**Kick-off memo: full-size walking humanoid robot**

University labs and factory development departments ask us for a robot of adult size, with two legs, two arms and hands, for work at benches, shelves and doors made for people. They will order it from our catalogue. They have hand tools and a hoist, but nobody trained to repair robots. We plan to build 100 a year.

What it must do:

- Stand 1,800 mm high and weigh 80 kg.
- Have 55 driven axes, the figure we will advertise.
- Carry 10 kg in each hand, 20 kg together, at any reach.
- Walk at 5 km/h on level indoor floors.
- Run on 48 V and draw 500 W when walking. It should walk for 3 hours on a charge, and one battery must be exchangeable while the robot stays powered.
- Pass a doorway 800 mm wide with its arms hanging.
- Show no cable outside its skin, where it could catch on furniture.
- Have a stop control on its body and a radio stop. Either must cut the drives' power within 1 s, and the arms must then hold their load.
- Hang from the customer's hoist with 20 kg in its hands.
- Let the customer change a damaged hand with hand tools in 15 minutes, without opening the arm.

Build cost should stay below 60,000 dollars at this volume, including bought parts. Tooling has to be paid back from a few hundred robots, so keep the number of different expensive parts low.

The choice of processes and suppliers is open. Please come back with a layout, the joint loads and a list of what you expect to miss.

# The design

**1. Turn height and payload into joint torques**

A height of 1,800 mm puts the hip pitch axis at 990 mm, the knee at 540 and the ankle at 95. The upper arm is 280 mm long and the forearm 246. The load lies on the palm, 114 mm beyond the wrist. Arm weights are estimates.

- Shoulder, arm level: 98 N x 0.64 m = 63 N m, plus 18 for the arm: 81 N m.
- Elbow: 98 N x 0.36 m = 35 N m, plus 5: 40 N m.
- Waist pitch, both arms level: 2 x 81 = 162 N m.
- Each ankle in that pose: 162 / 2 = 81 N m.
- Hip roll on one leg, 100 kg in all: 981 N x 0.114 m = 112 N m.
- Knee on one leg, bent 25 degrees: 981 N x 0.45 m x sin 12.5° = 96 N m.

At 5 km/h the swinging knee must fold by about 60 degrees and straighten in some 0.35 s. That averages 340 deg/s, so the leg needs fast drives.

**2. Spend the 55 axes where they help handling**

Each leg gets six axes, each arm seven, the waist three and the neck two. That leaves twelve for each hand: three in the thumb, three in the index finger and two in each other finger. Fewer waist axes would allow more finger joints, but the robot would then have to turn and lean with its legs while it handles a load.

**3. Three drive sizes for 27 joints**

One size everywhere would be simplest to stock. The bought parts of the large drive weigh 2.6 kg, so 27 of them would take 70 kg of the 80. A special drive for each joint would be lightest, but would multiply the expensive parts. Three sizes need about 37 kg of bought parts and share housings, shafts, boards and lids.

| Drive | Joints | Rated / peak, N m | Needed, N m |
|---|---|---|---|
| Large, 116 mm, 6 off | hip pitch, hip roll, knee | 105 / 300 | 112 for part of a step |
| Middle, 92 mm, 7 off | shoulder, hip yaw, waist yaw | 87 / 204 | 81 |
| Middle with 160:1, 2 off | waist pitch and roll | 140 / 229 | 162 |
| Small, 70 mm, 8 off | elbow, arm twist, ankle | 42 / 70 | 40 |

The neck's two joints and the two forearm twists use the small motor with a flatter gear, rated 27 N m. The large size has a cycloidal reducer, because each footfall shocks it. The others have strain-wave gears. A crossed roller bearing carries each output.

Some drives are held below their peak by current limits: waist roll to 158 N m, which the waist link bears, forearm twist to 30 N m for the wrist's fork, and the neck to 10 N m.

**4. Keep the ankle motors off the foot**

A drive on the ankle axis would have to be of the middle size, with 1.5 kg of bought parts, and would swing with every step. Instead two small drives sit in the calf and pull the heel through rods. The cranks are 54 mm long and the heel lever 64, so together they give 2 x 42 x 64 / 54 = 100 N m in pitch. Working against each other, they roll the foot.

**5. Fit two wrist axes into a slim forearm**

The forearm is about 65 mm thick at the wrist, less than the small drive's 70 mm. Two linear actuators of 28 mm diameter therefore lie beside a spine and tilt a cross joint. At 900 N each on 18 mm levers they give 32 N m peak in pitch.

Each finger joint has a bought servo with a self-locking worm, so a hanging load needs no holding current. The hand plugs into a 44 mm bore in the wrist ring and is held by three radial M4 screws.

**6. Pass the door**

The shoulder pitch drives sit partly inside the chest, 47 mm of each behind its seat. The robot is about 665 mm wide at the elbows. With the drives wholly outside it would be some 90 mm wider, with only about 20 mm free on each side of the door.

The torso is a box: a 9 mm chest plate in front, a 3 mm bent sheet behind, and shoulder mounts, neck mount and two struts between.

**7. Mill the frames**

Castings would save chips, but more than twenty different brackets would each need a pattern or die for 100 to 400 pieces a year. Milling 7075-T6 needs no tool of that kind, and its strength keeps sections thin. The hip yoke's 15 mm cheek shows the stress level: at its cable hole the section modulus is 54 x 15² / 6 = 2,025 mm³, so 300 N m gives about 150 MPa. The hole's edge raises that some 1.7 times, to 260 MPa, about half the alloy's yield strength; its fatigue life under repeated steps has still to be worked out.

**8. Lead power through the joints**

Every drive has a hollow shaft, and in it a cable tube, fixed to the output, with a bore of 16, 12 or 8 mm. In each limb, one chain of two power cores and a data pair runs from drive to drive, 5.6 mm thick down to the knee and 4 mm elsewhere. Connectors pass the bores one after the other. A clip beside each plug takes the pull.

**9. Stay powered, and stop safely**

Two packs of 48 V and 18 Ah hold 1.73 kWh. Each feeds the rail through its own ideal diode, so either can leave while the other works. Two contactors in series cut the drives, with 0.5 s of delay in which the controller halts the robot.

Spring brakes then close. Through the gears they hold 0.6 x 100 = 60 N m at the elbow, 150 at the shoulder and 240 at waist pitch, all above the loads in section 1.

**10. Choose the skin's process by bulk and shape**

Moulds are bought only for the drive lids and for bulky covers that a simple tool can release: shank shells, chest panel, back pack and shoes. The lids alone number 2,700 a year. The remaining hard covers, except the visor and the small knee inserts, are sintered in PA12 without tools. Waist and hips move too far for hard shells and get a stretch-knit cover.

**Making**

- Drive housings, shields and shafts: turned, all housing seats in one chucking.
- Frames, yokes and brackets: milled; the ankle fork and clevis are then anodised black.
- Battery bay: laser-cut sheet with one bend.
- Struts and ankle rods: sawn bar, tapped at both ends.
- Hands: sintered PA12.
- Bought: motors, reducers, bearings, brakes, finger servos, wrist actuators, packs, computer, cameras, force sensors.

**Assembly and service**

1. Build each drive on the bench, with its leads plugged and clipped.
2. Fit the hip pitch drives to the pelvis; build each leg aside and bolt it on.
3. Add the waist, chest plate and soft cover.
4. Fit shoulder mounts, neck mount, struts, electronics, front shells, battery bay and back shell.
5. Add the head, then the arms, built aside with their hands.
6. Fit the packs and the back pack.

To change a pack, undo two cover screws and two pack screws, lift the pack off its contacts and draw it back. To change a hand, take off its cover, unplug the chain and undo the three ring screws.

**Check against the brief**

- Height: met, 1,800 mm.
- Mass 80 kg: missed. The parts add up to an estimated 82.4 kg, so the hip roll and knee loads in section 1 rise by about 2%. Will the buyer accept this and what the changes below add? Smaller drives would be too weak.
- 55 axes: met.
- 10 kg a hand at any reach: missed as a continuous load. With both arms level the waist needs 162 N m against 140 rated, so that pose is for short lifts with the torso upright. Waist pitch must get a large drive with a slower gear, rated for 162 N m plus what a lean adds through torso, arms and load, which has to be worked out. It is too wide for the space between the yaw and roll drives, so the waist must be laid out anew round it. At the waist's full forward lean the robot would tip, so the controller ends a lean when the foot sensors show the weight 180 mm in front of the ankles, 40 mm short of the toes; each ankle then bears 1,005 N x 0.18 m / 2 = 90 N m of its 100. The elbow has only 2 N m to spare, the shoulder 6. Wrist pitch has almost nothing to spare at the end of the wrist's roll. These margins rest on estimated arm weights, so the loads must be worked out again from the finished parts before release, and any joint that then falls short needs a stronger drive.
- 5 km/h: to be tested. A sine-like swing of the knee would peak at 340 x π / 2 = 530 deg/s, above its drive's 460, so a flatter speed curve and the torque it takes, or a faster gear, must be worked out first.
- 48 V: met. 500 W: an estimate, to be tested.
- 3 hours: 1.73 kWh / 500 W = 3.5 h, to be tested with the power.
- Pack change under power: provided for, to be tested.
- 800 mm door: met, about 665 mm.
- No cable outside: missed at the wrists, the ankles and the backs of the finger joints. The leads stay within the limbs' outline, but a short length shows in each of these open joints. A soft sleeve must cover each, clear of the ring screws and the ankle rods; its cut has to be worked out, so that it follows the joint and is not pinched.
- Stop within 1 s: 0.5 s by the contactors' delay, to be tested. The brakes hold the arms, but a robot stopped in mid-step can fall. Within the delay the controller sets the lifted foot down; until tests show that the robot then stays upright, it may walk only inside a fence.
- Hoist: two eyes rated 140 kg each share about 102 kg; the lift with a loaded robot is to be tested.
- Hand change in 15 minutes: to be tested.
- Cost: not costed. Shared drives, milled frames and few moulds serve it, but the parts and the ten moulds must be priced before release, against the 60,000 dollars and the payback from a few hundred robots.

Other trade-offs: the yaw joints, shoulder pitch and the arm and forearm twists have no hard stops. Each must get one, or an overrun could hit someone or tear the power cores; a place that leaves the joint its range, and a section that bears the drive's peak torque, have to be worked out. The small driver boards run close to their heat limit by estimate and must be measured on the first drive. A pinch grip holds only an estimated 1.7 kg, so the controller takes anything heavier, or of unknown weight, with the whole hand.

**What comes next**

1. Draw the new waist with its drive, the hard stops and the sleeves: the model below still lacks them, and all three hold up its release.
2. Program and test the controller's rules for lean, stop and grip, not yet written; they hold it up too.
3. Work out the joint loads from the finished parts, the knee's swing and the hip yoke's fatigue life, and price the parts and moulds; the release waits for these too.
4. Ask the buyer about the weight.

design.py (build123d, millimetres) builds the pieces and their assembly, and ends with product, the parts list, where each made piece names the folder of its shop programs. Its other words: bodies: what moves as one, the first standing still; joins: how the copies of a body hold; joints: a tree, each at 0 in the pose drawn; loops: pins that close a linkage; couples: gears, screws, belts and cables; cables: drawn only; order: each copy with the way it comes from, and how far; show: about six seconds of the product at work; slings: cloth or cord fast to two bodies; yearly: how many are made in a year; spec: the ratings, loads, sizes and flows of such a product; drives: what moves each axis; tools: tool points with their payload; balances: it walks, flies, swims or balances; tolerances: datums, sizes and fits that matter, by piece. Part 1 of 5:

FILE: design.py
"""Full-size humanoid with 55 axes. +X is the robot's left, -Y its front; pieces with a hand are drawn for the left side."""
import math
from collections import defaultdict
from functools import cache
from types import SimpleNamespace

from build123d import *


# ---------------------------------------------------------------- skeleton
HEIGHT = 1800
LEG_X = 114
HIP_Z, HIP_ROLL_Z, KNEE_Z, ANKLE_Z = 990, 866, 540, 95
HIP_FACE_X, HIP_YAW_Z = 150, 694  # output faces of the hip pitch and hip yaw drives
WAIST_YAW_Z, WAIST_PITCH_Z, WAIST_ROLL_Z = 1090, 1152, 1248
NECK_YAW_Z, NECK_Y = 1520, -10
SHOULDER_X, SHOULDER_Z, SHOULDER_LEAN = 222, 1408, 15
SHOULDER_FACE = 68  # from the roll axis in to the pitch drive's output face
ARM_TWIST, UPPER_ARM = 186, 280  # down from the shoulder
FOREARM_TWIST, FOREARM_SEAM, FOREARM = 124, 86, 246  # down from the elbow
ARM_BACK, ARM_OUT, ARM_TURN, ELBOW_BEND, WRIST_BEND = 5, 12, 5, 10, 4

# ---------------------------------------------------------------- skin: rows of (z, x0, x1, y0, y1, fullness)
WALL, SEAM, GROOVE = 2.4, 0.6, (1.2, 1)  # GROOVE: width and depth of a panel line
HEAD_ROWS = [(1555, -30, 30, -100, -30, 2.2), (1566, -50, 50, -108, 8, 2.3), (1585, -61, 61, -114, 34, 2.4), (1620, -69, 69, -120, 50, 2.4), (1660, -74, 74, -124, 63, 2.4), (1700, -77, 77, -124, 70, 2.3), (1730, -76, 76, -119, 67, 2.3), (1762, -65, 65, -104, 53, 2.2), (1785, -44, 44, -79, 29, 2.1), (1796, -23, 23, -53, 3, 2), (HEIGHT, -4, 4, -30, -20, 2)]
TORSO_ROWS = [(1170, -113, 113, -112, 84, 2.7), (1195, -120, 120, -122, 88, 2.7), (1235, -129, 129, -134, 94, 2.8), (1275, -135, 135, -143, 99, 2.9), (1315, -139, 139, -148, 102, 3), (1360, -141, 141, -146, 104, 3), (1420, -139, 139, -133, 103, 3), (1470, -131, 131, -111, 94, 3), (1500, -120, 120, -86, 78, 2.9), (1520, -98, 98, -57, 58, 2.6), (1533, -56, 56, -40, 39, 2.1)]
SHORTS_Y = -8  # the side seams of the soft cover
SHORTS_ROWS = [(755, 39, 195, -98, 82, 2.6), (800, 34, 196, -101, 85, 2.6), (860, 25, 196.3, -104, 88, 2.5), (900, 13, 196, -107, 91, 2.5), (925, -12, 194, -108, 92, 2.5), (962, -80, 188, -109, 93, 2.5), (1026, -150, 171, -108, 92, 2.6), (1068, -150, 155, -104, 88, 2.6), (1110, -134, 134, -102, 84, 2.6), (1160, -111, 111, -107, 81, 2.7), (1180, -111, 111, -112, 82, 2.7)]
THIGH_ROWS = [(562, -64, 66, -80, 68, 2.9), (600, -66, 68, -83, 71, 2.9), (680, -72, 77, -92, 78, 2.7), (770, -79, 84, -102, 86, 2.6), (890, -98, 85, -110, 94, 2.5)]
SHANK_ROWS = [(140, -50, 43, -46, 46, 2.5), (240, -53, 45, -58, 56, 2.6), (314, -57, 52, -68, 63, 2.8), (386, -62, 59, -75, 68, 2.8), (460, -64, 64, -79, 70, 2.8), (549, -64, 64, -80, 68, 2.9)]
UPPER_ARM_ROWS = [(-ARM_TWIST - 2, -45, 45, -44, 44, 2.1), (-130, -46, 48, -43, 43, 2.3), (-65, -50, 55, -43, 43, 2.7), (-8, -46, 53, -41, 41, 3)]
ELBOW_ROWS = [(6, -42, 42, -46, 46, 2.6), (40, -48, 48, -47, 47, 2.4), (70, -46, 46, -45, 45, 2.2), (UPPER_ARM - ARM_TWIST - 3, -45, 45, -44, 44, 2.1)]
FOREARM_ROWS = [(-238, -30, 34, -33, 33, 2.6), (-204, -35, 40, -39, 39, 2.6), (-160, -41, 43, -43, 43, 2.3), (-120, -46, 46, -46, 46, 2), (-FOREARM_SEAM - 1, -48.5, 48.5, -48.5, 48.5, 2)]
PALM_ROWS = [(-150, -10, 12, -43, 43, 6), (-122, -15, 17, -44, 44, 4), (-92, -17, 20, -41, 41, 3.2), (-72, -19, 20, -32, 32, 2.6), (-56, -20, 20, -23, 23, 2.1), (-43, -26, 26, -27, 27, 2), (-29, -28, 28, -28, 28, 2)]
SHOE_PLAN = [(0, -220), (34, -210), (56, -180), (63, -135), (54, -80), (45, -20), (48, 35), (44, 74), (0, 90)]  # half the footprint
SHOE_CROWN = [(-230, 40), (-190, 54), (-150, 70), (-115, 92), (-80, 118), (-40, 134), (20, 140), (100, 140)]  # (y, height)
INSTEP_RIM, INSTEP_END, INSTEP_SUNK, SHOE_EDGE = 10, -88, 0.6, 5  # the panel on the instep: its rim, its rear end, its depth; the blend round it
THIGH_LINE = (-60, 650)  # a panel line runs round the thigh's sides and back: from this y, at this height
THIGH_EDGE = [(-104, 786), (-45, 774), (0, 785), (42, 813), (72, 850), (90, 880)]  # the slanted upper edge, (x, z)
KNEE_R, KNEE_HALF, SHOULDER_R, ELBOW_R = 64, 66, 57, 44


# ---------------------------------------------------------------- standard parts
PITCH = {2: 0.4, 2.5: 0.45, 3: 0.5, 4: 0.7, 5: 0.8, 6: 1, 8: 1.25}
CLEAR = {2: 2.4, 2.5: 2.9, 3: 3.4, 4: 4.5, 5: 5.5, 6: 6.6}
CAP_HEAD = {2.5: (4.5, 2), 3: (5.5, 2.5), 4: (7, 3), 5: (8.5, 4), 6: (10, 5)}  # ISO 4762: across, key
SUNK_HEAD, BUTTON_HEAD = {2: (4.5, 1.3)}, {8: (14, 4.4, 5)}  # ISO 10642: across, key; ISO 7380: across, high, key
PAN_HEAD = {2.2: (4.2, 1.8), 2.9: (5.5, 2.4)}  # ISO 7049: across, high
CLINCH = {3: (4.2, 6.3, 1.5), 4: (5.4, 7.9, 2)}  # self-clinching nuts: hole, across, high
PLAY, PRINT_PLAY, TIGHT, LEAD_IN, BOARD = 0.06, 0.26, 0.02, 0.5, 1.6


# ---------------------------------------------------------------- joint drives, in three sizes
CODE_DISC = 1.5
SIX, TEN = (30, 90, 150, 210, 270, 330), (30, 60, 90, 120, 150, 210, 240, 270, 300, 330)  # output screws; by friction they carry 346 (L), 280 (M) and 114 N m (S)


def drive_size(name, **v):
    """Depths count from the output face back to the lid."""
    m = SimpleNamespace(**{"name": name, "gears": name, **v})
    m.seat = m.gear + m.flange  # where the housing bears on its link
    m.hold_z = m.seat - 1 - m.hold  # heads of the two screws that keep a drive together on the bench
    m.teeth_z = m.gear - 2 - m.race
    m.nose_z = m.teeth_z - 0.5 - m.nose_ball[1]  # the shaft's nose runs in a bearing in the output's hub
    m.tip_z = m.nose_z - 0.5 - m.nose_seal[2]  # and beyond it in a lip seal, so that its bore is shut off from the grease
    m.stator_z = m.gear + 2
    m.floor = m.stator_z + m.stator[2] + 1
    m.back = m.floor + 5
    m.flats_z = m.back + 1.35  # the brake's hub stands on the shoulders of two flats
    m.disc_z = m.back + m.brake[1] + 0.7  # the motor's code disc runs clear of the brake
    m.board_z = m.disc_z + CODE_DISC + 1.3  # a chip of 0.9, and 0.4 of air
    m.end = m.board_z + m.lid
    m.flats = m.shaft[0] - 1.2
    return m


# The windings give 0.134 (L), 0.100 (M) and 0.063 N m/A (S): at the joints' full speed their back-EMF is 42, 42 and 33 V.
# shaft: journals, bore, seat of the magnets, seat of the reducer's input. Seals: shaft, outside, width. boss: of the flexspline, across and sunk in the output. pad: the thermal pad, across and its arc in degrees.
# The couple of L's cycloid discs loads each rotor bearing, 52 apart, with 160 N at rated and 460 N at peak torque.
L = drive_size("L", d=116, can=96, circle=106, out=84, out_circle=70, spigot=40, screw=5, race=13, gear=37, flange=7, face=48, stator=(90, 56, 28), shaft=(25, 19, 30, 28), ball=32, nose_ball=(37, 7), seal=(30, 37, 4), nose_seal=(22, 28, 4), boss=(78, 0),
               tube=(18, 16), brake=(64, 10), posts=72, board=84, plug=26, rim_plug=-35, window=26, leads=(3.2, 12.6), code=(44, 18.4), pad=(63, 90), lid=10, lid_screw=25, outputs=SIX,
               hold=35, mount=50, ratio=39, rated=105, peak=300, speed=460, reducer="cycloidal reducer 39:1, 300 N m, hollow, with sealed crossed roller bearing", motor="frameless motor 90 x 28, 48 V, 3 N m, 8.6 N m at 64 A, with phase pins and thermistor", bearing="6705", brake_nm=4,
               grams=dict(outer=370, inner=400, ring=400, flex=400, wave=95, stator=520, rotor=150, brake=230, disc=25, code=9, pad=3))
M = drive_size("M", d=92, can=75, circle=83, out=66, out_circle=55, spigot=32, screw=4, race=11, gear=45, flange=6, face=44, stator=(69, 42, 24), shaft=(20, 15, 24, 22), ball=27, nose_ball=(27, 4), seal=(24, 32, 4), nose_seal=(18, 24, 3), boss=(42, 3),
               tube=(14, 12), brake=(50, 9), posts=60, board=68, plug=21, rim_plug=-26.5, window=26, leads=(2.2, 12.6), code=(34, 13.5), pad=(49, 90), lid=8.5, lid_screw=20, outputs=TEN,
               hold=45, mount=55, ratio=100, rated=87, peak=204, speed=240, reducer="strain wave reducer size 25, 100:1, cup 34 long, with sealed crossed roller bearing", motor="frameless motor 69 x 24, 48 V, 1.2 N m, 2.8 N m at 28 A, with phase pins and thermistor", bearing="6704", brake_nm=1.5,
               grams=dict(outer=210, inner=270, ring=350, flex=65, wave=130, stator=260, rotor=80, brake=130, disc=14, code=5, pad=2))
S = drive_size("S", d=70, can=55, circle=62, out=48, out_circle=39, spigot=22, screw=3, race=8, gear=34, flange=6, face=38, stator=(50, 30, 19), shaft=(15, 11, 18, 16.5), ball=21, nose_ball=(21, 4), seal=(18, 24, 3), nose_seal=(13, 19, 3), boss=(32, 3.5),
               tube=(10, 8), brake=(36, 7), posts=43, board=50, plug=18, rim_plug=-19, window=18, leads=(1.8, 8.8), code=(29, 11.2), pad=(36, 140), lid=8.5, lid_screw=20, outputs=TEN,
               hold=35, mount=45, ratio=100, rated=42, peak=70, speed=300, reducer="strain wave reducer size 17, 100:1, cup 26.5 long, with sealed crossed roller bearing", motor="frameless motor 50 x 19, 48 V, 0.54 N m, 0.95 N m at 15 A, with phase pins and thermistor", bearing="6702", brake_nm=0.6,
               grams=dict(outer=100, inner=110, ring=160, flex=35, wave=55, stator=105, rotor=30, brake=55, disc=6, code=4, pad=1))
# Waist pitch and roll carry the arms' load on a long lever: the middle size with 160:1. Rated is the reducer's limit for average torque.
M160 = drive_size(**{**vars(M), "gears": "M160", "face": 54, "ratio": 160, "rated": 140, "peak": 229, "speed": 150, "reducer": M.reducer.replace("100:1", "160:1")})
# Neck and forearm twist are asked 12 N m at most: the small motor with an ultra-flat gear.
SF = drive_size(**{**vars(S), "gears": "SF", "gear": 24, "boss": (32, 0), "face": 34, "hold": 25, "mount": 35, "rated": 27, "peak": 37, "reducer": S.reducer.replace("cup 26.5 long", "ultra-flat"),
                   "grams": {**S.grams, "inner": 90, "ring": 120, "flex": 18}})
MOTORS = {m.name: m for m in (L, M, S)}
MOUNT_ANGLES, HOLD_ANGLES, POST_ANGLES = (45, 90, 135, 225, 270, 315), (0, 180), (30, 150, 270)
BALL_W, LID_SCREW, LID_WALL, DOWEL, PLUG_Y = 4, 2.5, 1.5, 3.5, -3
SLIP, THERMISTOR_LEAD, LEAD_PLAY = 0.01, 1.6, 0.4  # SLIP: an H6 seat
INPUT_PRESS = 0.04  # of the rotor shaft's seat, js6, in the H7 bore of the reducer's input: it carries the torque of motor and brake
MAGNET_STEP, END_FLOAT = 0.6, 0.1  # the shoulder, on the diameter, that stops the output magnet; of the rotor
HEAVY, LIGHT = 5.6, 4  # across the chains of power and bus
CLIP_WIDE, CLIP_STRAP, CLIP_ARM, CLIP_SEAT, CLIP_SCREW = 4, 0.8, 7, 1.3, (2.2, 6.5)  # P-clips on the lids; CLIP_ARM: from lead to screw; CLIP_SEAT: height of its boss

# ---------------------------------------------------------------- links
HIP_DROP, THIGH_TOP, SHANK = HIP_Z - HIP_ROLL_Z, HIP_YAW_Z - KNEE_Z, KNEE_Z - ANKLE_Z
STEM = UPPER_ARM - ARM_TWIST  # of elbow and neck
CHEEK = {"L": 10, "M": 9, "S": 7}  # thickness of a plate on an output
CORNER = 6.5  # inside radius left by a 12 mm cutter
ANKLE_DRIVES = [(1, -27, -122), (-1, -23, -200)]  # (side of the crank, y, z from the knee)
CRANK, HEEL, HEEL_RISE, ROD_X, ROD_END = 54, 64, 5, 27, 24  # radii of crank and heel lever, degrees above level, rod from the middle, eye to rod
ROD_D, ROD_THREAD, ROD_TAP, ROD_BALL = 11, 8, 18, 7  # ROD_BALL: half the width of a rod end's ball
SOLE, FOOT_PLATE, FOOT_GRIP, SENSOR_D, SENSOR_H = 6, 10, 4, 66, 22  # FOOT_GRIP: under the heads of its screws
SENSOR_SCREWS = [(x, y) for x in (-22, 22) for y in (-14, 14)]
SHOE_SCREWS = [(-48, -160), (48, -160), (0, 77)]
ANKLE_PIN, ANKLE_BUSH, ANKLE_EAR, CROSS_X, CROSS_Y = 8, 12, 11.5, 11, 17
NEEDLES, THRUST_WASHER = 10, (15, 1.5, 1)  # width of a needle bearing; washer: across, thick, sunk in the cross
NEEDLE_SEAT = 11.97  # 12 R6, the seat of a drawn cup HK0810 in light metal
ANKLE_END_PLAY, WRIST_END_PLAY = 0.15, 0.05  # at each side of a cross; the glue under the ankle's washers takes a part of it
WRIST_PIN, WRIST_BUSH, WRIST_EAR, WRIST_X, WRIST_Y, TRUNNION = 6, 8, 6, 14, 8, 16  # 30 N m of twist: 34 MPa on the bushes, 270 in the pin, 200 on its seat
WRIST_COLLAR = (12, 1)  # of a flanged bush: across, thick
WRIST_TOP, WRIST_LEVER, WRIST_BALL_Y, STUD_SEAT = (8, -142), (20, 7.5), 18, 11  # ball joints: (x, z) from the elbow, and from the wrist
RING_D, RING_TOP, RING_BOTTOM, STUD_THREAD = 58, -14, -29, 9
TOOL_CIRCLE, TOOL_PILOT, ADAPTER_D, ADAPTER_H = 31.5, 20, 44, 9


# ================================================================ sculpted bodies
def section(z, x0, x1, y0, y1, n, start=60):
    """A superellipse at height z: n = 2 is an ellipse, 4 nearly square."""
    points = []
    for k in range(24):
        c, s = math.cos(math.radians(15 * k + start)), math.sin(math.radians(15 * k + start))
        r = (abs(c) ** n + abs(s) ** n) ** (-1 / n)
        points.append(Vector((x0 + x1 + (x1 - x0) * r * c) / 2, (y0 + y1 + (y1 - y0) * r * s) / 2, z))
    return Wire([Edge.make_spline(points, periodic=True, parameters=list(range(25)))])


def even(rows, count):
    """Rows at even steps, on curves that pass through the given ones and never overshoot them."""
    steps = [math.hypot(b[0] - a[0], max(abs(v - u) for u, v in zip(a[1:5], b[1:5]))) for a, b in zip(rows, rows[1:])]
    rates = [[(v - u) / h for u, v in zip(a, b)] for a, b, h in zip(rows, rows[1:], steps)]
    slopes = [rates[0], *([2 * p * q / (p + q) if p * q > 0 else 0 for p, q in zip(a, b)] for a, b in zip(rates, rates[1:])), rates[-1]]
    out = []
    for i in range(count):
        s, k = i * sum(steps) / (count - 1), 0
        while k < len(steps) - 1 and s > steps[k]:
            s, k = s - steps[k], k + 1
        t, h = s / steps[k], steps[k]
        out.append([(1 + 2 * t) * (1 - t) ** 2 * a + t * (1 - t) ** 2 * h * p + t * t * (3 - 2 * t) * b + t * t * (t - 1) * h * q for a, b, p, q in zip(rows[k], rows[k + 1], slopes[k], slopes[k + 1])])
    return out


def lofted(rows, wall=0.0, domed=False, start=60, sections=16):
    """A smooth solid along Z through rows. With wall: the room inside it, open at both ends, or closed on top if domed."""
    rows = even(rows, max(2 * len(rows), sections if len(rows) > 4 else 8))
    if wall:
        inner = []
        for k, row in enumerate(rows):
            a, b = rows[max(k - 1, 0)], rows[min(k + 1, len(rows) - 1)]
            lean = [(b[i] - a[i]) / (b[0] - a[0]) * (1 if i % 2 else -1) for i in range(1, 5)]
            drop = wall * math.sin(math.atan(sum(lean) / 4)) if domed and sum(lean) > 0 else 0
            inner.append([row[0] - drop, *(row[i] + (wall * math.hypot(1, m) - drop * m) * (1 if i % 2 else -1) for i, m in enumerate(lean, 1)), row[5]])
        inner[0][0] -= 0.2
        inner[-1][0] += 0 if domed else 0.2
        rows = inner
    return Solid.make_loft([section(*row, start) for row in rows])


def footprint(inset, z=0.0, narrow=1.0):
    """The shoe's outline at height z, drawn in by inset."""
    half = [Vector(x * narrow, y, z) for x, y in SHOE_PLAN]
    loop = [Vector(-p.X, p.Y, z) for p in half[-1:0:-1]] + half[:-1]
    inward = [Vector(0, 0, 1).cross(loop[(k + 1) % len(loop)] - loop[k - 1]).normalized() for k in range(len(loop))]
    return Wire([Edge.make_spline([p + n * inset for p, n in zip(loop, inward)], periodic=True, parameters=list(range(len(loop) + 1)))])


def shoe_crown(wall):
    along = Plane(origin=(0, 0, 0), x_dir=(1, 0, 0), z_dir=(0, 1, 0))
    return Solid.make_loft([along * section(y, wall - 112, 112 - wall, 1.25 * wall - top, 60, 2.2) for y, top in SHOE_CROWN])


def shoe_body(wall=0.0):
    """Upright sides that lean in toward the ankle, and blend into a crowned instep."""
    sides = Solid.make_loft([footprint(wall + (z - SOLE) * slope(DRAFT), z, narrow) for z, narrow in ((SOLE - wall, 1), (45, 0.995), (95, 0.975), (145, 0.94))])
    body = (sides & shoe_crown(wall)).solid()
    return body.fillet(SHOE_EDGE - wall, [e for e in body.edges() if e.bounding_box().min.Z > 2 * SOLE])


# ================================================================ features that many pieces share; they work on the open BuildPart
X, Y, Z = Vector(1, 0, 0), Vector(0, 1, 0), Vector(0, 0, 1)
CUT, BASE = Mode.SUBTRACT, (Align.CENTER, Align.CENTER, Align.MIN)


def frame(origin, z, x=None):
    return Plane(origin=origin, x_dir=x, z_dir=z).location


def side_view(x):
    """Sketch plane at x: (y, z), extruding toward +X."""
    return Plane.YZ.offset(x)


def front_view(y):
    """Sketch plane at y: (x, z), extruding toward the front."""
    return Plane.XZ.offset(-y)


def both_sides(corners):
    return [*corners, *[(-c[0], *c[1:]) for c in corners[::-1]]]


def polar(d, angles):
    return [(d / 2 * math.cos(math.radians(a)), d / 2 * math.sin(math.radians(a))) for a in angles]


def outline(*corners):
    """A polygon of corners (u, v) or (u, v, radius)."""
    area = sum(a[0] * b[1] - b[0] * a[1] for a, b in zip(corners, corners[1:] + corners[:1]))
    with BuildSketch() as sketch:
        Polygon(*[c[:2] for c in corners][::1 if area > 0 else -1], align=None)
        for c in corners:
            if len(c) > 2:
                fillet(sketch.vertices().sort_by_distance((*c[:2], 0))[0], c[2])
    return sketch.sketch


def eye(centre, radius, *corners):
    """A disc with a lug: tangents run from it to the first and last of the corners, which go anticlockwise."""
    def touch(p, way):
        u, v = p[0] - centre[0], p[1] - centre[1]
        a = math.atan2(v, u) + way * math.acos(radius / math.hypot(u, v))
        return centre[0] + radius * math.cos(a), centre[1] + radius * math.sin(a)
    lug = outline(centre, touch(corners[0], -1), *corners, touch(corners[-1], 1))
    with BuildSketch() as sketch:
        add(lug)
        with Locations(centre):
            Circle(radius)
    return sketch.sketch


def turned(*profile, at=Location(), mode=Mode.ADD):
    """Revolves corners (diameter, z) about the z axis of at."""
    face = Face(Wire.make_polygon([(d / 2, 0, z) for d, z in profile]))
    add(at * Solid.revolve(face, 360, Axis.Z), mode=mode)


def ring(d, bore, z0, z1, at=Location(), mode=Mode.ADD):
    turned((bore, z0), (d, z0), (d, z1), (bore, z1), at=at, mode=mode)


def rounds(points, d, z0, z1, at=Location(), mode=Mode.ADD):
    """Pins or bosses from z0 to z1 at points (x, y) of a frame or plane."""
    add([at * Solid.make_cylinder(d / 2, z1 - z0, Plane((x, y, z0))) for x, y in points], mode=mode)


def holes(points, d, z0, z1, at=Location()):
    rounds(points, d, z0, z1, at, CUT)


def tapped(points, d, z0, depth, at=Location()):
    """Threads from z0 inward; the core drill goes four pitches deeper."""
    holes(points, d, z0, z0 + depth, at)
    holes(points, d - PITCH[d], z0, z0 + depth + 4 * PITCH[d], at)


def lead_in(d, z, at=Location(), inward=1):
    """The chamfer at the mouth of a bore on the z axis of at."""
    turned((0, z), (d + 2 * LEAD_IN, z), (d, z + inward * LEAD_IN), (0, z + inward * LEAD_IN), at=at, mode=CUT)


def block(x0, x1, y0, y1, z0, z1, mode=Mode.ADD):
    add(Solid.make_box(x1 - x0, y1 - y0, z1 - z0, Plane((x0, y0, z0))), mode=mode)


def seat_for(m, at, thick, deep=None):
    """The bore that takes a drive's housing, with its lead-in and six tapped holes."""
    turned((0, m.seat), (m.can + 2 * LEAD_IN, m.seat), (m.can, m.seat + LEAD_IN), (m.can, m.seat + (deep or thick)), (0, m.seat + (deep or thick)), at=at, mode=CUT)
    tapped(polar(m.circle, MOUNT_ANGLES), m.screw, m.seat, thick, at)


def output_for(m, at, deep=None, sunk=0, thick=None):
    """The pilot bore, dowel hole and screw holes of a plate on a drive's output; sunk: the grip under counterbored heads."""
    thick = thick or CHEEK[m.name] + 2 * bool(sunk)
    turned((0, 0), (m.spigot + 2 * LEAD_IN, 0), (m.spigot, -LEAD_IN), (m.spigot, -(deep or thick)), (0, -(deep or thick)), at=at, mode=CUT)
    holes(polar(m.out_circle, m.outputs), CLEAR[m.screw], -thick, 0, at)
    holes(polar(m.out_circle, [180]), DOWEL + 0.1, -4, 0, at)
    if sunk:
        holes(polar(m.out_circle, m.outputs), CAP_HEAD[m.screw][0] + 0.5, -thick, -sunk, at)


def other_hand(part):
    with BuildPart() as right:
        add(mirror(part, Plane.YZ, mode=Mode.PRIVATE))
    return right.part


# ================================================================ standard parts
def make_cap_screw(d, length):
    across, key = CAP_HEAD[d]
    with BuildPart() as screw:
        turned((0, -length), (d, -length), (d, 0), (across, 0), (across, d), (0, d))
        with BuildSketch(Plane.XY.offset(d)):
            RegularPolygon(key / 2, 6, major_radius=False)
        extrude(amount=-d / 2, mode=CUT)
    return screw.part


def make_tapping_screw(d, length):
    across, high = PAN_HEAD[d]
    with BuildPart() as screw:
        turned((0, -length), (0.2 * d, -length), (d, 0.8 * d - length), (d, 0), (across, 0), (across, 0.6 * high), (0.7 * across, high), (0, high))
        with BuildSketch(Plane.XY.offset(high)):
            Rectangle(d, 0.6)
            Rectangle(0.6, d)
        extrude(amount=-high / 2, mode=CUT)
    return screw.part


def make_sunk_screw(d, length):
    across, key = SUNK_HEAD[d]
    with BuildPart() as screw:
        turned((0, -length), (d, -length), (d, (d - across) / 2), (across, 0), (0, 0))
        with BuildSketch():
            RegularPolygon(key / 2, 6, major_radius=False)
        extrude(amount=-d / 2, mode=CUT)
    return screw.part


def make_button_screw(d, length):
    across, high, key = BUTTON_HEAD[d]
    with BuildPart() as screw:
        turned((0, -length), (d, -length), (d, 0), (across, 0), (across, 0.15 * high), (0.9 * across, 0.4 * high), (key + 1.2, high), (0, high))
        with BuildSketch(Plane.XY.offset(high)):
            RegularPolygon(key / 2, 6, major_radius=False)
        extrude(amount=-0.6 * high, mode=CUT)
    return screw.part


def make_ring(d, bore, length):
    """Bushes, washers, seals and encoder magnets."""
    with BuildPart() as part:
        ring(d, bore, min(0, length), max(0, length))
    return part.part


def make_dowel(d, length):
    with BuildPart() as dowel:
        ring(d, 0, 0, length)
        chamfer(dowel.edges().filter_by(GeomType.CIRCLE), 0.4)
    return dowel.part


def make_clinch_nut(d):
    shank, across, high = CLINCH[d]
    with BuildPart() as nut:
        turned((d, -0.9), (shank, -0.9), (shank, 0), (across, 0), (across, high), (d, high))
    return nut.part


def make_lock_nut():
    with BuildPart() as nut:
        with BuildSketch():
            RegularPolygon(6.5, 6, major_radius=False, rotation=30)
            Circle(ROD_THREAD / 2, mode=CUT)
        extrude(amount=4)
    return nut.part


# ================================================================ joint drives: z runs from the output face to the lid
def motor_pads(m):
    """Where the stator's three sleeved phase pins rise to their sockets in the driver board."""
    return [(k * m.leads[1], m.posts / 2 - 1.2) for k in (-1, 0, 1)]


def thermistor_pad(m):
    return polar(m.posts - 1, [242])[0]


def coil_pad(m):
    return 0, 1.5 - m.brake[0] / 2


def lead_holes(m, z0, z1):
    holes(motor_pads(m), m.leads[0] + LEAD_PLAY, z0, z1)
    holes([thermistor_pad(m)], THERMISTOR_LEAD + LEAD_PLAY, z0, z1)


def make_housing(m):
    can, mouth, bore = m.can - PLAY, m.stator[0] + 2, m.stator[0]
    with BuildPart() as housing:
        turned((mouth + 0.6, m.gear), (m.d - 1, m.gear), (m.d, m.gear + 0.5), (m.d, m.seat - 0.5), (m.d - 1, m.seat), (can, m.seat), (can, m.back - LEAD_IN), (can - 2 * LEAD_IN, m.back),
               (m.ball - 2, m.back), (m.ball - 2, m.floor + BALL_W), (m.ball + SLIP, m.floor + BALL_W), (m.ball + SLIP, m.floor + 0.3), (m.ball + 0.6, m.floor),
               (bore - 3, m.floor), (bore - 3, m.floor - 1), (bore, m.floor - 1), (bore, m.gear + 1.8), (bore + 0.6, m.gear + 1.5), (mouth, m.gear + 1.5), (mouth, m.gear + 0.3))
        holes(polar(m.circle, MOUNT_ANGLES), CLEAR[m.screw], m.gear, m.seat)
        holes(polar(m.circle, HOLD_ANGLES), m.screw, m.gear, m.seat)
        holes(polar(m.posts, POST_ANGLES), LID_SCREW, m.floor, m.back)
        lead_holes(m, m.floor, m.back)
    return housing.part


def make_end_shield(m):
    """Pilots reducer and housing, and holds the seal between gear room and motor."""
    d, z, (shaft, seat, wide) = m.stator[0] + 2 - TIGHT, m.gear - 1.5, m.seal
    with BuildPart() as shield:
        turned((seat + 0.6, z), (d - 0.6, z), (d, z + 0.3), (d, z + 2.7), (d - 0.6, z + 3), (seat + 5, z + 3), (seat + 5, z + 5), (shaft + 2, z + 5), (shaft + 2, z + wide), (seat, z + wide), (seat, z + 0.3))
    return shield.part


def make_rotor_shaft(m):
    d, bore, seat, cam = m.shaft[0] + TIGHT / 2, *m.shaft[1:3], m.shaft[3] + INPUT_PRESS  # journals k5
    tip, z0, z1, z2, z3 = m.nose_seal[0], m.tip_z - 0.5, m.teeth_z - 0.5, m.floor, m.disc_z + CODE_DISC
    with BuildPart() as shaft:
        turned((bore, z0), (tip - 0.5, z0), (tip, z0 + 0.5), (tip, m.nose_z), (d - 0.6, m.nose_z), (d, m.nose_z + 0.3), (d, z1), (cam - 0.4, z1), (cam, z1 + 0.4), (cam, m.gear - 2), (seat - 0.5, m.gear - 2), (seat, m.gear - 1.5),
               (seat, z2 - 3), (seat + 3, z2 - 3), (seat + 3, z2 - 1), (d + 2, z2 - 1), (d + 2, z2), (d, z2), (d, z3 - 0.3), (d - 0.6, z3), (bore, z3))
        for s in (1, -1):
            block(-d, d, *sorted((s * m.flats / 2, s * d)), m.flats_z, z3, CUT)
    return shaft.part


def make_cable_tube(m):
    """Pressed into the output up to its collar; it keeps the cable off the rotor and carries the output encoder's magnet."""
    (d, bore), held, z0, z1 = m.tube, min(1 + m.race, m.tip_z), m.board_z + 2, m.board_z + 4.5
    tip = d - MAGNET_STEP
    with BuildPart() as tube:
        turned((bore, -2), (d + 2.4, -2), (d + 3, -1.7), (d + 3, 0), (d + TIGHT, 0), (d + TIGHT, held - 1), (d - 0.1, held), (d - 0.1, z0), (tip, z0), (tip, z1 - 0.3), (tip - 0.4, z1), (bore, z1))
    return tube.part


def lid_room(m):
    """The inside of the moulded lid, with 1 degree of draft."""
    d, high = m.can - 3.6, m.end - LID_WALL - m.back
    return Solid.make_cone(d / 2, d / 2 - high * math.tan(math.radians(1)), high, Plane.XY.offset(m.back))


def clip_frames(m):
    """Of the P-clips beside the inner and the rim plug: origin on the lead, x along it, y toward the screw."""
    z = m.end + CLIP_SEAT + CLIP_STRAP
    return frame((m.plug - 7.5, 0, z), Z, X), frame((4.4 - m.can / 2, 0, z), Z, -X)


def make_drive_lid(m):
    d, top, seat, roof = m.can - 0.6, m.board_z + BOARD, lid_screw_z(m), -CLIP_STRAP - CLIP_SEAT
    with BuildPart() as lid:
        turned((0, m.back), (d, m.back), (d - 0.7, m.end - 0.8), (d - 1.2, m.end), (0, m.end))
        add(lid_room(m), mode=CUT)
        with BuildSketch(Plane.XY.offset(m.end)):  # windows over the tube and the plugs, and the leads' way between them
            with Locations((m.plug, PLUG_Y), (m.rim_plug + 1, PLUG_Y)):
                RectangleRounded(m.window / 4 + 1, m.window, 2)
            Circle(m.tube[0] / 2 + 3)
            with Locations((m.plug / 2, 0), (m.rim_plug - m.plug / 2, 0)):
                Rectangle(m.plug, HEAVY + 2 * CLIP_STRAP + 0.4)
        extrude(amount=-LID_WALL, mode=CUT)
        for post in polar(m.posts, POST_ANGLES):
            turned((0, top), (6.6, top), (7.6, m.end - 1), (0, m.end - 1), at=Pos(post))
            turned((0, top), (3.1, top), (CLEAR[LID_SCREW], seat), (4.7, seat), (4.9, m.end), (0, m.end), at=Pos(post), mode=CUT)
        for at in clip_frames(m):
            boss, tip = at * Pos(0, CLIP_ARM), CLIP_STRAP - CLIP_SCREW[1]
            turned((0, tip), (4.3, tip), (4.5, roof - LID_WALL), (4.4, -CLIP_STRAP), (0, -CLIP_STRAP), at=boss)
            holes([(0, 0)], 1.7, tip, 0, boss)
    return lid.part


def make_p_clip(lead):
    with BuildPart() as clip:
        rounds([(0, 0)], lead + 2 * CLIP_STRAP, -CLIP_WIDE / 2, CLIP_WIDE / 2, side_view(0))
        with BuildSketch():
            SlotCenterPoint((0, CLIP_ARM / 2), (0, CLIP_ARM), CLIP_WIDE)
        extrude(amount=CLIP_STRAP, both=True)
        holes([(0, 0)], lead, -CLIP_WIDE, CLIP_WIDE, side_view(0))
        holes([(0, CLIP_ARM)], CLEAR[2], -CLIP_STRAP, CLIP_STRAP)
    return clip.part


def lid_screw_z(m):
    return m.floor + m.lid_screw + 1


def make_bearing_ring(bore, d, wide, outer):
    """One ring of a thin rotor bearing; the balls are drawn as a ridge on the inner one."""
    mid, fit = (bore + d) / 2 + (PLAY if outer else 0), d if outer else bore
    with BuildPart() as race:
        turned((fit, 0), (mid, 0), (mid, wide / 2 - 0.7), (mid + 1.4, wide / 2), (mid, wide / 2 + 0.7), (mid, wide), (fit, wide))
    return race.part


def raceway(m, d):
    z, half = 1 + m.race / 2, m.race / 4
    return [(d, z - half), (d + 2 * half, z), (d, z + half)]


def make_output_outer(m):
    with BuildPart() as outer:
        turned((m.d, 1 + m.race), (m.d, 1), (m.out + PLAY, 1), *raceway(m, m.out + PLAY), (m.out + PLAY, 1 + m.race))
        holes(polar(m.circle, MOUNT_ANGLES + HOLD_ANGLES), CLEAR[m.screw], 1, 1 + m.race)
        holes(polar(m.circle, MOUNT_ANGLES), CAP_HEAD[m.screw][0] + 0.3, 1, 1 + m.screw)
        holes(polar(m.circle, HOLD_ANGLES), CAP_HEAD[m.screw][0] + 0.3, 1, m.hold_z)
    return outer.part


def output_hub(m):
    return m.nose_ball[0] + 5


def make_output_flange(m):
    """The inner ring of the crossed roller bearing, with its spigot and dowel; its hub has the seats for the nose's bearing and seal."""
    spigot, bore, back, (boss, sunk) = m.spigot - PLAY, m.tube[0], 1 + m.race, m.boss
    hub, end, seat, (tip, seal, _) = output_hub(m), m.teeth_z - 0.5, m.nose_ball[0] + SLIP, m.nose_seal
    with BuildPart() as flange:
        turned((bore + 4, -2), (spigot - 1, -2), (spigot, -1.5), (spigot, 0), (m.out, 0), *raceway(m, m.out), (m.out, back), (hub, back), (hub, end), (bore, end), (bore, 0.3), (bore + 0.6, 0), (bore + 4, 0))
        for d, z in ((tip + 2, m.tip_z - 1), (seal, m.tip_z), (seat - 1.6, m.nose_z - 0.5), (seat, m.nose_z - END_FLOAT)):
            holes([(0, 0)], d, z, end)
        lead_in(seat, end, inward=-1)
        if sunk:
            ring(boss, hub, back - sunk, back, mode=CUT)
        holes(polar(m.out_circle, m.outputs), m.screw, 0, m.race)
        rounds(polar(m.out_circle, [180]), DOWEL, -3, 0)
    return flange.part


def make_gear_ring(m):
    """Circular spline, or the pin ring of the cycloidal size."""
    cup, pilot = m.out - 2, m.stator[0] + 2
    with BuildPart() as gear:
        turned((m.d, 1 + m.race), (m.d, m.gear), (pilot, m.gear), (pilot, m.gear - 1.5), (cup + 0.2, m.gear - 1.5), (cup + 0.2, m.teeth_z), (cup + 7, m.teeth_z), (cup + 7, 1 + m.race))
        holes(polar(m.circle, MOUNT_ANGLES + HOLD_ANGLES), CLEAR[m.screw], 1 + m.race, m.gear)
    return gear.part


def make_flexspline(m):
    cup, z, hub, (boss, sunk) = m.out - 2, 1 + m.race, output_hub(m), m.boss
    with BuildPart() as spline:
        turned((hub, z - sunk), (boss, z - sunk), (boss, z + 0.5), (cup, z + 0.5), (cup, m.gear - 2), (cup - 1.4, m.gear - 2), (cup - 1.4, z + 1.2), (hub, z + 1.2))
    return spline.part


def make_cycloid_set(m):
    """Carrier, drive pins and the pair of cycloid discs."""
    z = 1 + m.race
    with BuildPart() as carrier:
        ring(m.boss[0], output_hub(m), z, z + 4)
        rounds(polar(m.out - 20, range(0, 360, 60)), 9, z + 4, m.teeth_z)
        ring(m.out - 2, m.spigot + 4.2, m.teeth_z, m.gear - 2)
    return carrier.part


def make_gear_input(m):
    """Wave generator with its flexible bearing, or the eccentric with its rollers."""
    with BuildPart() as cam:
        ring(m.spigot + 4 if m is L else m.out - 3.6, m.shaft[3], m.teeth_z, m.gear - 2)
    return cam.part


def make_stator(m):
    d, bore, length = m.stator
    z0, z1 = m.stator_z, m.stator_z + length
    with BuildPart() as stator:  # potted, with the end windings set back from the air gap
        turned((bore + 3, z0), (d - PLAY, z0), (d - PLAY, z1), (bore + 3, z1), (bore, z1 - 2), (bore, z0 + 3))
    return stator.part


def make_rotor(m):
    with BuildPart() as rotor:  # air gap 0.4
        ring(m.stator[1] - 0.8, m.shaft[2] + PLAY, m.stator_z + 3, m.floor - 3)
    return rotor.part


def make_brake(m):
    d, length = m.brake
    z, bore = m.back, m.shaft[0] + 4
    with BuildPart() as brake:
        turned((bore, z), (m.posts + 7, z), (m.posts + 7, z + 1.2), (d, z + 1.2), (d, z + length), (bore, z + length), (bore, z + 2.8), (d - 3, z + 2.8), (d - 3, z + 1.2), (bore, z + 1.2))
        rounds(polar(m.posts, POST_ANGLES), 5.4, z, m.board_z)  # posts for the driver board
        holes(polar(m.posts, POST_ANGLES), CLEAR[LID_SCREW], z, m.board_z)
        lead_holes(m, z, z + 1.2)
    return brake.part


def make_brake_disc(m):
    z, bore = m.flats_z, m.shaft[0] + PLAY
    with BuildPart() as disc:
        turned((0, z), (m.brake[0] - 4, z), (m.brake[0] - 4, z + 1.3), (bore + 3, z + 1.3), (bore + 3, m.disc_z), (0, m.disc_z))
        with BuildSketch(Plane.XY.offset(z)):
            Circle(bore / 2)
            Rectangle(2 * bore, m.flats + PLAY, mode=Mode.INTERSECT)
        extrude(amount=m.disc_z - z, mode=CUT)
    return disc.part


def make_thermal_pad(m):
    """Leads the heat of the bridges through the brake's body into the housing."""
    d, arc = m.pad
    with BuildPart() as pad:
        ring(d, m.code[0] + 2, m.back + m.brake[1], m.board_z)
        extrude(outline((0, 0), *polar(2 * m.can, (90 - arc / 2, 90 + arc / 2))), m.end, mode=Mode.INTERSECT)
    return pad.part


def make_driver_board(m):
    with BuildPart() as board:
        ring(m.board, m.tube[0] + 5, 0, BOARD)  # it lifts off over the output magnet
        holes(polar(m.posts, POST_ANGLES), 2.7, 0, BOARD)
        holes(motor_pads(m), m.leads[0], 0, BOARD)
    return board.part


# ================================================================ links. Frames of drives: origin on the output face, z toward the lid
HIP_PITCH_SEAT = frame((HIP_FACE_X, 0, 0), -X, Y)
WAIST_YAW_SEAT = frame((0, 0, WAIST_YAW_Z - HIP_Z), -Z, Y)
DECK, DECK_UNDER = 59, 22
IMU_X, IMU_SCREWS = 70, [(0, -22), (0, 22)]


def make_pelvis():
    """A bridge over both hip pitch drives, with the waist yaw drive sunk in its deck."""
    half = HIP_FACE_X - L.seat
    with BuildPart() as pelvis:
        extrude(side_view(-half) * eye((0, 0), L.d / 2, (48, DECK), (-48, DECK)), 2 * half)
        extrude(front_view(0) * outline((14 - half, -70), (half - 14, -70), (half - 14, DECK_UNDER, 11), (14 - half, DECK_UNDER, 11)), 70, both=True, mode=CUT)
        for turn in (0, 180):
            seat_for(L, Rot(0, 0, turn) * HIP_PITCH_SEAT, 14, 56)
        holes([(0, 0)], M.d + 1, 0, M.seat, WAIST_YAW_SEAT)
        seat_for(M, WAIST_YAW_SEAT, 13, 32)
        with BuildSketch(Plane.XY.offset(DECK)):
            with Locations((IMU_X, 0), (-IMU_X, 0)):
                RectangleRounded(32, 76, CORNER)
        extrude(amount=-6, mode=CUT)
        tapped(IMU_SCREWS, 3, 0, 6, frame((IMU_X, 0, DECK - 6), -Z, X))
    return pelvis.part


def cross_frames(m, x, rise, _thick):
    """Of a link between two crossed drives: the output that carries it, and its own drive's seat."""
    return frame((x, 0, rise), -X, -Z), frame((0, -m.face, 0), Y, -X)


def make_cross_link(m, x, rise, thick):
    """A cheek on the pitch output, and square to it the sleeve that holds the roll drive. Its threads are blind, so that its back is unbroken."""
    output, seat = cross_frames(m, x, rise, thick)
    r, y, cheek = m.d / 2, m.seat - m.face, CHEEK[m.name] + 4
    tip, neck = rise - m.out_circle / 2 - 2, r + 1  # of the rib that backs the cheek; where the sleeve leaves it
    with BuildPart() as link:
        extrude(front_view(y + thick) * eye((0, 0), r, (x + cheek + 10, r - 24), (x + cheek + 10, r + 6), (x + cheek + 2, tip), (x, tip), (x, neck, CORNER), (-12, neck, 30)), thick)
        extrude(side_view(x) * eye((0, rise), m.out / 2, (y - 22, r - 6), (y + thick + 6, r - 6)), cheek)
        seat_for(m, seat, m.screw + m.mount + 3 - m.seat, thick)
        output_for(m, output, sunk=CHEEK[m.name], thick=cheek)
    return link.part


HIP_LINK, WAIST_LINK = (L, HIP_FACE_X - LEG_X, HIP_DROP, 30), (M160, M160.face, WAIST_ROLL_Z - WAIST_PITCH_Z, 28)
HIP_ROLL_OUT, HIP_YAW_SEAT = frame((0, -L.face, 0), Y, -Z), frame((0, 0, HIP_YAW_Z - HIP_ROLL_Z), Z, Y)


HIP_CHEEK = 15  # the whole pitch torque bends it


def make_hip_yoke():
    """Hangs on the hip roll output and cradles the hip yaw drive."""
    z, front = HIP_YAW_Z - HIP_ROLL_Z + M.seat, -L.face - HIP_CHEEK
    with BuildPart() as yoke:
        extrude(Plane.XY.offset(z) * eye((0, 0), M.d / 2, (-36, -44, 20), (-36, front), (36, front), (36, -44, 20)), 36)
        extrude(side_view(0) * outline((60, z + 12), (10, z + 12, 11), (-34, z + 36), (-34, 0), (60, 0)), 60, both=True, mode=CUT)
        extrude(front_view(-L.face) * eye((0, 0), L.out / 2, (-36, z + 36), (36, z + 36)), HIP_CHEEK)
        seat_for(M, HIP_YAW_SEAT, 13, 36)
        output_for(L, HIP_ROLL_OUT, thick=HIP_CHEEK)
        holes([(0, -73)], 20, L.face, -front, front_view(0))  # cable way
    return yoke.part


HIP_YAW_OUT, KNEE_OUT = frame((0, 0, THIGH_TOP), Z, X), frame((L.face, 0, 0), -X, Z)
THIGH_CHEEK = L.face + 14  # the whole weight bends it at each step
THIGH_POSTS, KNEE_CAP_SCREWS = [(-20, 140), (20, 140)], polar(53, (60, 180, 300))


def make_thigh_frame():
    """A ribbed angle from the hip yaw output down the outer side to the knee output."""
    under = THIGH_TOP - CHEEK["M"]
    with BuildPart() as thigh:
        extrude(Plane.XY.offset(under) * eye((0, 0), 34, (L.face, -34), (L.face, 34)), CHEEK["M"])
        extrude(side_view(L.face) * eye((0, 0), L.out / 2, (18, 54, 20), (34, 100, 40), (34, THIGH_TOP), (-34, THIGH_TOP), (-34, 60)), THIGH_CHEEK - L.face)
        extrude(front_view(0) * outline((30, under), (L.face, under, 16), (L.face, under - 20), (L.face + 2, under - 20), (L.face + 2, under + 2), (30, under + 2)), 34, both=True)
        extrude(front_view(0) * outline((18, under + 1), (18, under - 12), (L.face, 96, 20), (L.face, 88), (L.face + 1, 88), (L.face + 1, under + 1)), 6, both=True)
        output_for(M, HIP_YAW_OUT)
        output_for(L, KNEE_OUT, sunk=6.5, thick=THIGH_CHEEK - L.face)
        with BuildSketch(side_view(THIGH_CHEEK)):  # cable groove
            with Locations((0, 40)):
                SlotOverall(80, 8, rotation=90)
        extrude(amount=-5, mode=CUT)
        holes([(0, 79)], 15, L.face, THIGH_CHEEK, side_view(0))
        holes(THIGH_POSTS, 3, THIGH_CHEEK - 8, THIGH_CHEEK, side_view(0))
        holes(THIGH_POSTS, 2.5, THIGH_CHEEK - 10, THIGH_CHEEK, side_view(0))
        holes(KNEE_CAP_SCREWS, 3, L.face, THIGH_CHEEK, side_view(0))
    return thigh.part


KNEE_SEAT = frame((L.face, 0, 0), -X, Z)
SHANK_HALF, SHANK_WEB, SHANK_POSTS = 13, 8, [(-15, -252), (-3, -348)]
ANKLE_FUSE, FUSE_SCREWS = frame((-SHANK_HALF, -28, -70), -X, Y), [(-17, 0), (17, 0)]
CRANK_PIN, HEEL_PIN = Y * CRANK, Vector(0, *polar(2 * HEEL, [HEEL_RISE])[0])


def ankle_seat(side, y, z):
    return frame((side * S.face, y, z), X * -side, -Z)


FORK_SEAT, FORK_HALF, FORK_SCREWS = 54, CROSS_X + ANKLE_EAR, [(0, 64), (0, 79)]  # up from the ankle


def needle_seats(at, inner):
    """In both ears: a seat with a lead-in outside, and a lip inside that stops the bearing."""
    far = inner + ANKLE_EAR
    holes([(0, 0)], ANKLE_PIN + 1, -far, far, at)
    for s in (1, -1):
        holes([(0, 0)], NEEDLE_SEAT, *sorted((s * (far - NEEDLES), s * far)), at)
        lead_in(NEEDLE_SEAT, s * far, at, -s)


def make_ankle_fork():
    """Straddles the end of the spar, which stands on the floor of its slot, and carries the pitch bearings."""
    slot = SHANK_HALF + PLAY / 2
    with BuildPart() as fork:
        extrude(side_view(0) * eye((0, 0), 12, (12, 86), (-12, 86)), FORK_HALF, both=True)
        extrude(front_view(0) * outline(*both_sides([(CROSS_X + 2, -13), (CROSS_X, -11), (CROSS_X, 39, CORNER)])), 20, both=True, mode=CUT)
        extrude(front_view(0) * outline(*both_sides([(slot, FORK_SEAT - CORNER, CORNER), (slot, 85), (slot + 2, 87)])), 20, both=True, mode=CUT)
        needle_seats(side_view(0), CROSS_X)
        holes(FORK_SCREWS, CLEAR[5], 0, FORK_HALF, side_view(0))
        holes(FORK_SCREWS, 5, -FORK_HALF, 0, side_view(0))
    return fork.part

def make_shank_frame():
    """A pocketed spar: the knee ring on top, two ankle drives in the calf."""
    with BuildPart() as shank:
        end = [(-12, 92 - SHANK, 40), (-12, FORK_SEAT - CORNER - SHANK, 1), (12, FORK_SEAT - CORNER - SHANK, 1), (12, 92 - SHANK, 40)]
        extrude(side_view(0) * eye((0, 0), L.d / 2, (-68, -110, 60), (-63, -218, 60), (-34, -275, 60), *end, (22, -215, 60), (14, -82, 20), (8, -62, 8)), SHANK_HALF, both=True)
        holes([(0, 0)], L.d + 2, L.face - L.seat, SHANK_HALF, side_view(0))
        seat_for(L, KNEE_SEAT, SHANK_HALF + L.face - L.seat)
        for way in (1, -1):
            extrude(side_view(way * SHANK_HALF) * outline((-29, -264, CORNER), (13, -264, CORNER), (8, -336, CORNER), (-11, -336, CORNER)), -way * (SHANK_HALF - SHANK_WEB / 2), mode=CUT)
            block(*sorted((way * (SHANK_HALF - CORNER), way * SHANK_HALF)), -20, 20, -SHANK, FORK_SEAT - SHANK, CUT)  # tenon
        for drive in ANKLE_DRIVES:
            holes([(0, 0)], S.d + 2, 0, S.seat, ankle_seat(*drive))
            seat_for(S, ankle_seat(*drive), SHANK_HALF + S.face - S.seat)
        holes([(y, z - SHANK) for y, z in FORK_SCREWS], 5.1, -SHANK_HALF, SHANK_HALF, side_view(0))
        holes(SHANK_POSTS, 3, -SHANK_HALF, 8 - SHANK_HALF, side_view(0))
        holes(SHANK_POSTS, 2.5, -SHANK_HALF, 10 - SHANK_HALF, side_view(0))
        tapped(FUSE_SCREWS, 3, 0, 6, ANKLE_FUSE * Rot(180, 0, 0))
        holes([(-7, -282), (-4, -310)], 20, -SHANK_HALF, SHANK_HALF, side_view(0))
    return shank.part


def make_ankle_crank():
    """Its boss reaches back beside the drive to the rod end."""
    boss = S.face - ROD_X - ROD_BALL
    with BuildPart() as crank:
        extrude(Plane.XY.offset(boss) * eye((0, 0), S.out / 2, (CRANK + 9, -8, 8), (CRANK + 9, 8, 8)), -boss - CHEEK["S"])
        block(-S.out, S.d / 2 + 2, -S.out, S.out, 0, boss, CUT)
        output_for(S, Location())
        holes([(CRANK, 0)], ROD_THREAD, -CHEEK["S"], boss)
    return crank.part


def rod_length(y, z):
    """The ankle rod is sawn to whole millimetres; its rod ends take up the rest."""
    return round((Vector(0, y, SHANK + z) + CRANK_PIN - HEEL_PIN).length) - 2 * ROD_END


def make_ankle_rod(length):
    with BuildPart() as rod:
        ring(ROD_D, 0, -length / 2, length / 2)
        for turn in (0, 180):
            tapped([(0, 0)], ROD_THREAD, -length / 2, ROD_TAP, Rot(turn, 0, 0))
    return rod.part


def make_rod_end():
    with BuildPart() as end:  # the ball's bore lies along X, the shank points to -Z
        rounds([(0, 0)], 22, -3.5, 3.5, side_view(0))
        turned((0, -38), (ROD_THREAD, -38), (ROD_THREAD, -14), (6.6, -12), (6.6, -9), (0, -9))
        Sphere(7.53, rotation=(0, 90, 0), mode=CUT)
    return end.part


def make_rod_ball():
    """Its collars spread the screw's 18 kN to 220 MPa; friction then holds twice the rod's peak force."""
    half = ROD_BALL
    with BuildPart() as ball:
        Sphere(7.5, rotation=(0, 90, 0))
        turned((0, -half), (13, -half), (13, 0.6 - half), (10.4, 1.4 - half), (10.4, half - 1.4), (13, half - 0.6), (13, half), (0, half), at=side_view(0))
        holes([(0, 0)], ROD_THREAD + 0.1, -half - 1, half + 1, side_view(0))
    return ball.part


ANKLE_CROSS = (CROSS_X - THRUST_WASHER[1] + THRUST_WASHER[2], CROSS_Y - THRUST_WASHER[1] + THRUST_WASHER[2], 18, ANKLE_PIN, THRUST_WASHER[2], ANKLE_END_PLAY)
WRIST_CROSS = (WRIST_X - WRIST_COLLAR[1], WRIST_Y - WRIST_COLLAR[1], 12, WRIST_PIN, 0, WRIST_END_PLAY)


def make_cross(x, y, high, pin, recess, play):
    """The block of a universal joint; its trunnions are pressed dowels. recess: the depth of the seats for thrust washers."""
    with BuildPart() as cross:
        with BuildSketch(front_view(0)):
            RectangleRounded(2 * (x - play), high, 1)
        extrude(amount=y - play, both=True)
        for at, half in ((side_view(0), x), (front_view(0), y)):
            holes([(0, 0)], pin - TIGHT, -half, half, at)
            for s in (1, -1):
                floor = s * (half - play - recess)
                if recess:
                    holes([(0, 0)], THRUST_WASHER[0] + 0.1, *sorted((floor, s * half)), at)
                lead_in(pin - TIGHT, floor, at, -s)
    return cross.part


CLEVIS_Z, CLEVIS_BASE = SOLE + FOOT_PLATE + SENSOR_H - ANKLE_Z, 12


def make_ankle_clevis():
    """Two ears for the roll trunnions, and the heel lever that the rods pull."""
    top, far = CLEVIS_Z + CLEVIS_BASE, CROSS_Y + ANKLE_EAR
    with BuildPart() as clevis:
        extrude(Plane.XY.offset(CLEVIS_Z) * eye((0, 0), SENSOR_D / 2, (20, 54), (-20, 54)), CLEVIS_BASE)
        extrude(front_view(0) * eye((0, 0), 10, (-10, top), (10, top)), far, both=True)
        extrude(side_view(0) * outline((-CROSS_Y, 20), (-CROSS_Y, -34, CORNER), (CROSS_Y, -34, CORNER), (CROSS_Y, 20)), 12, both=True, mode=CUT)
        extrude(side_view(0) * eye((HEEL_PIN.Y, HEEL_PIN.Z), 9, (41, top + 14, 20), (41, top), (54, top)), ROD_X - ROD_BALL, both=True)
        needle_seats(front_view(0), CROSS_Y)
        extrude(front_view(HEEL + 12) * outline((-7, 20), (-7, -8, CORNER), (7, -8, CORNER), (7, 20)), 36, mode=CUT)  # the rear trunnion goes in through here
        holes([(HEEL_PIN.Y, HEEL_PIN.Z)], ROD_THREAD, -25, 25, side_view(0))
        holes(SENSOR_SCREWS, CLEAR[5], CLEVIS_Z, top)
    return clevis.part


def make_force_sensor():
    with BuildPart() as sensor:
        turned((0, 0), (SENSOR_D, 0), (SENSOR_D, 10), (SENSOR_D - 3, 10), (SENSOR_D - 3, 12), (SENSOR_D, 12), (SENSOR_D, SENSOR_H), (0, SENSOR_H))
        holes(SENSOR_SCREWS, 5, 0, 9)
        holes(SENSOR_SCREWS, 5, SENSOR_H - 9, SENSOR_H)
    return sensor.part


def make_foot_plate():
    """Solid where the push-off bends it; only the toe is pocketed."""
    half = [(21, -211, 30), (53, -182, 30), (58, -132, 60), (40, -35, 100), (44, 58, 25), (20, 84, 20)]
    with BuildPart() as plate:
        extrude(outline(*half, *[(-x, y, r) for x, y, r in half[::-1]]), FOOT_PLATE)
        for way in (1, -1):
            extrude(Plane.XY.offset(FOOT_PLATE) * outline((way * 5, -100, CORNER), (way * 36, -100, CORNER), (way * 38, -186, CORNER), (way * 5, -200, CORNER)), 3 - FOOT_PLATE, mode=CUT)
        holes(SENSOR_SCREWS, CLEAR[5], 0, FOOT_PLATE)
        holes(SENSOR_SCREWS, 9, 0, FOOT_PLATE - FOOT_GRIP)
        holes(SHOE_SCREWS, CLEAR[3], 0, FOOT_PLATE)
        holes(SHOE_SCREWS, 6, 0, FOOT_PLATE - FOOT_GRIP)
    return plate.part


def stem_frames(m, drop):
    return frame((0, 0, -drop), -Z, Y), frame((m.face, 0, 0), -X, Z)


WAIST_STEM, WAIST_FOOT, WAIST_WEB, ROOT = WAIST_PITCH_Z - WAIST_YAW_Z, 13, 23, 3.5  # its height; thickness of foot and web; the fillet between them
STEM_HALF, STEM_WEB, STEM_RING, STEM_POSTS = 22, 13.4, 11, [(0, 62)]  # the web fills the room between the heads of the foot's screws
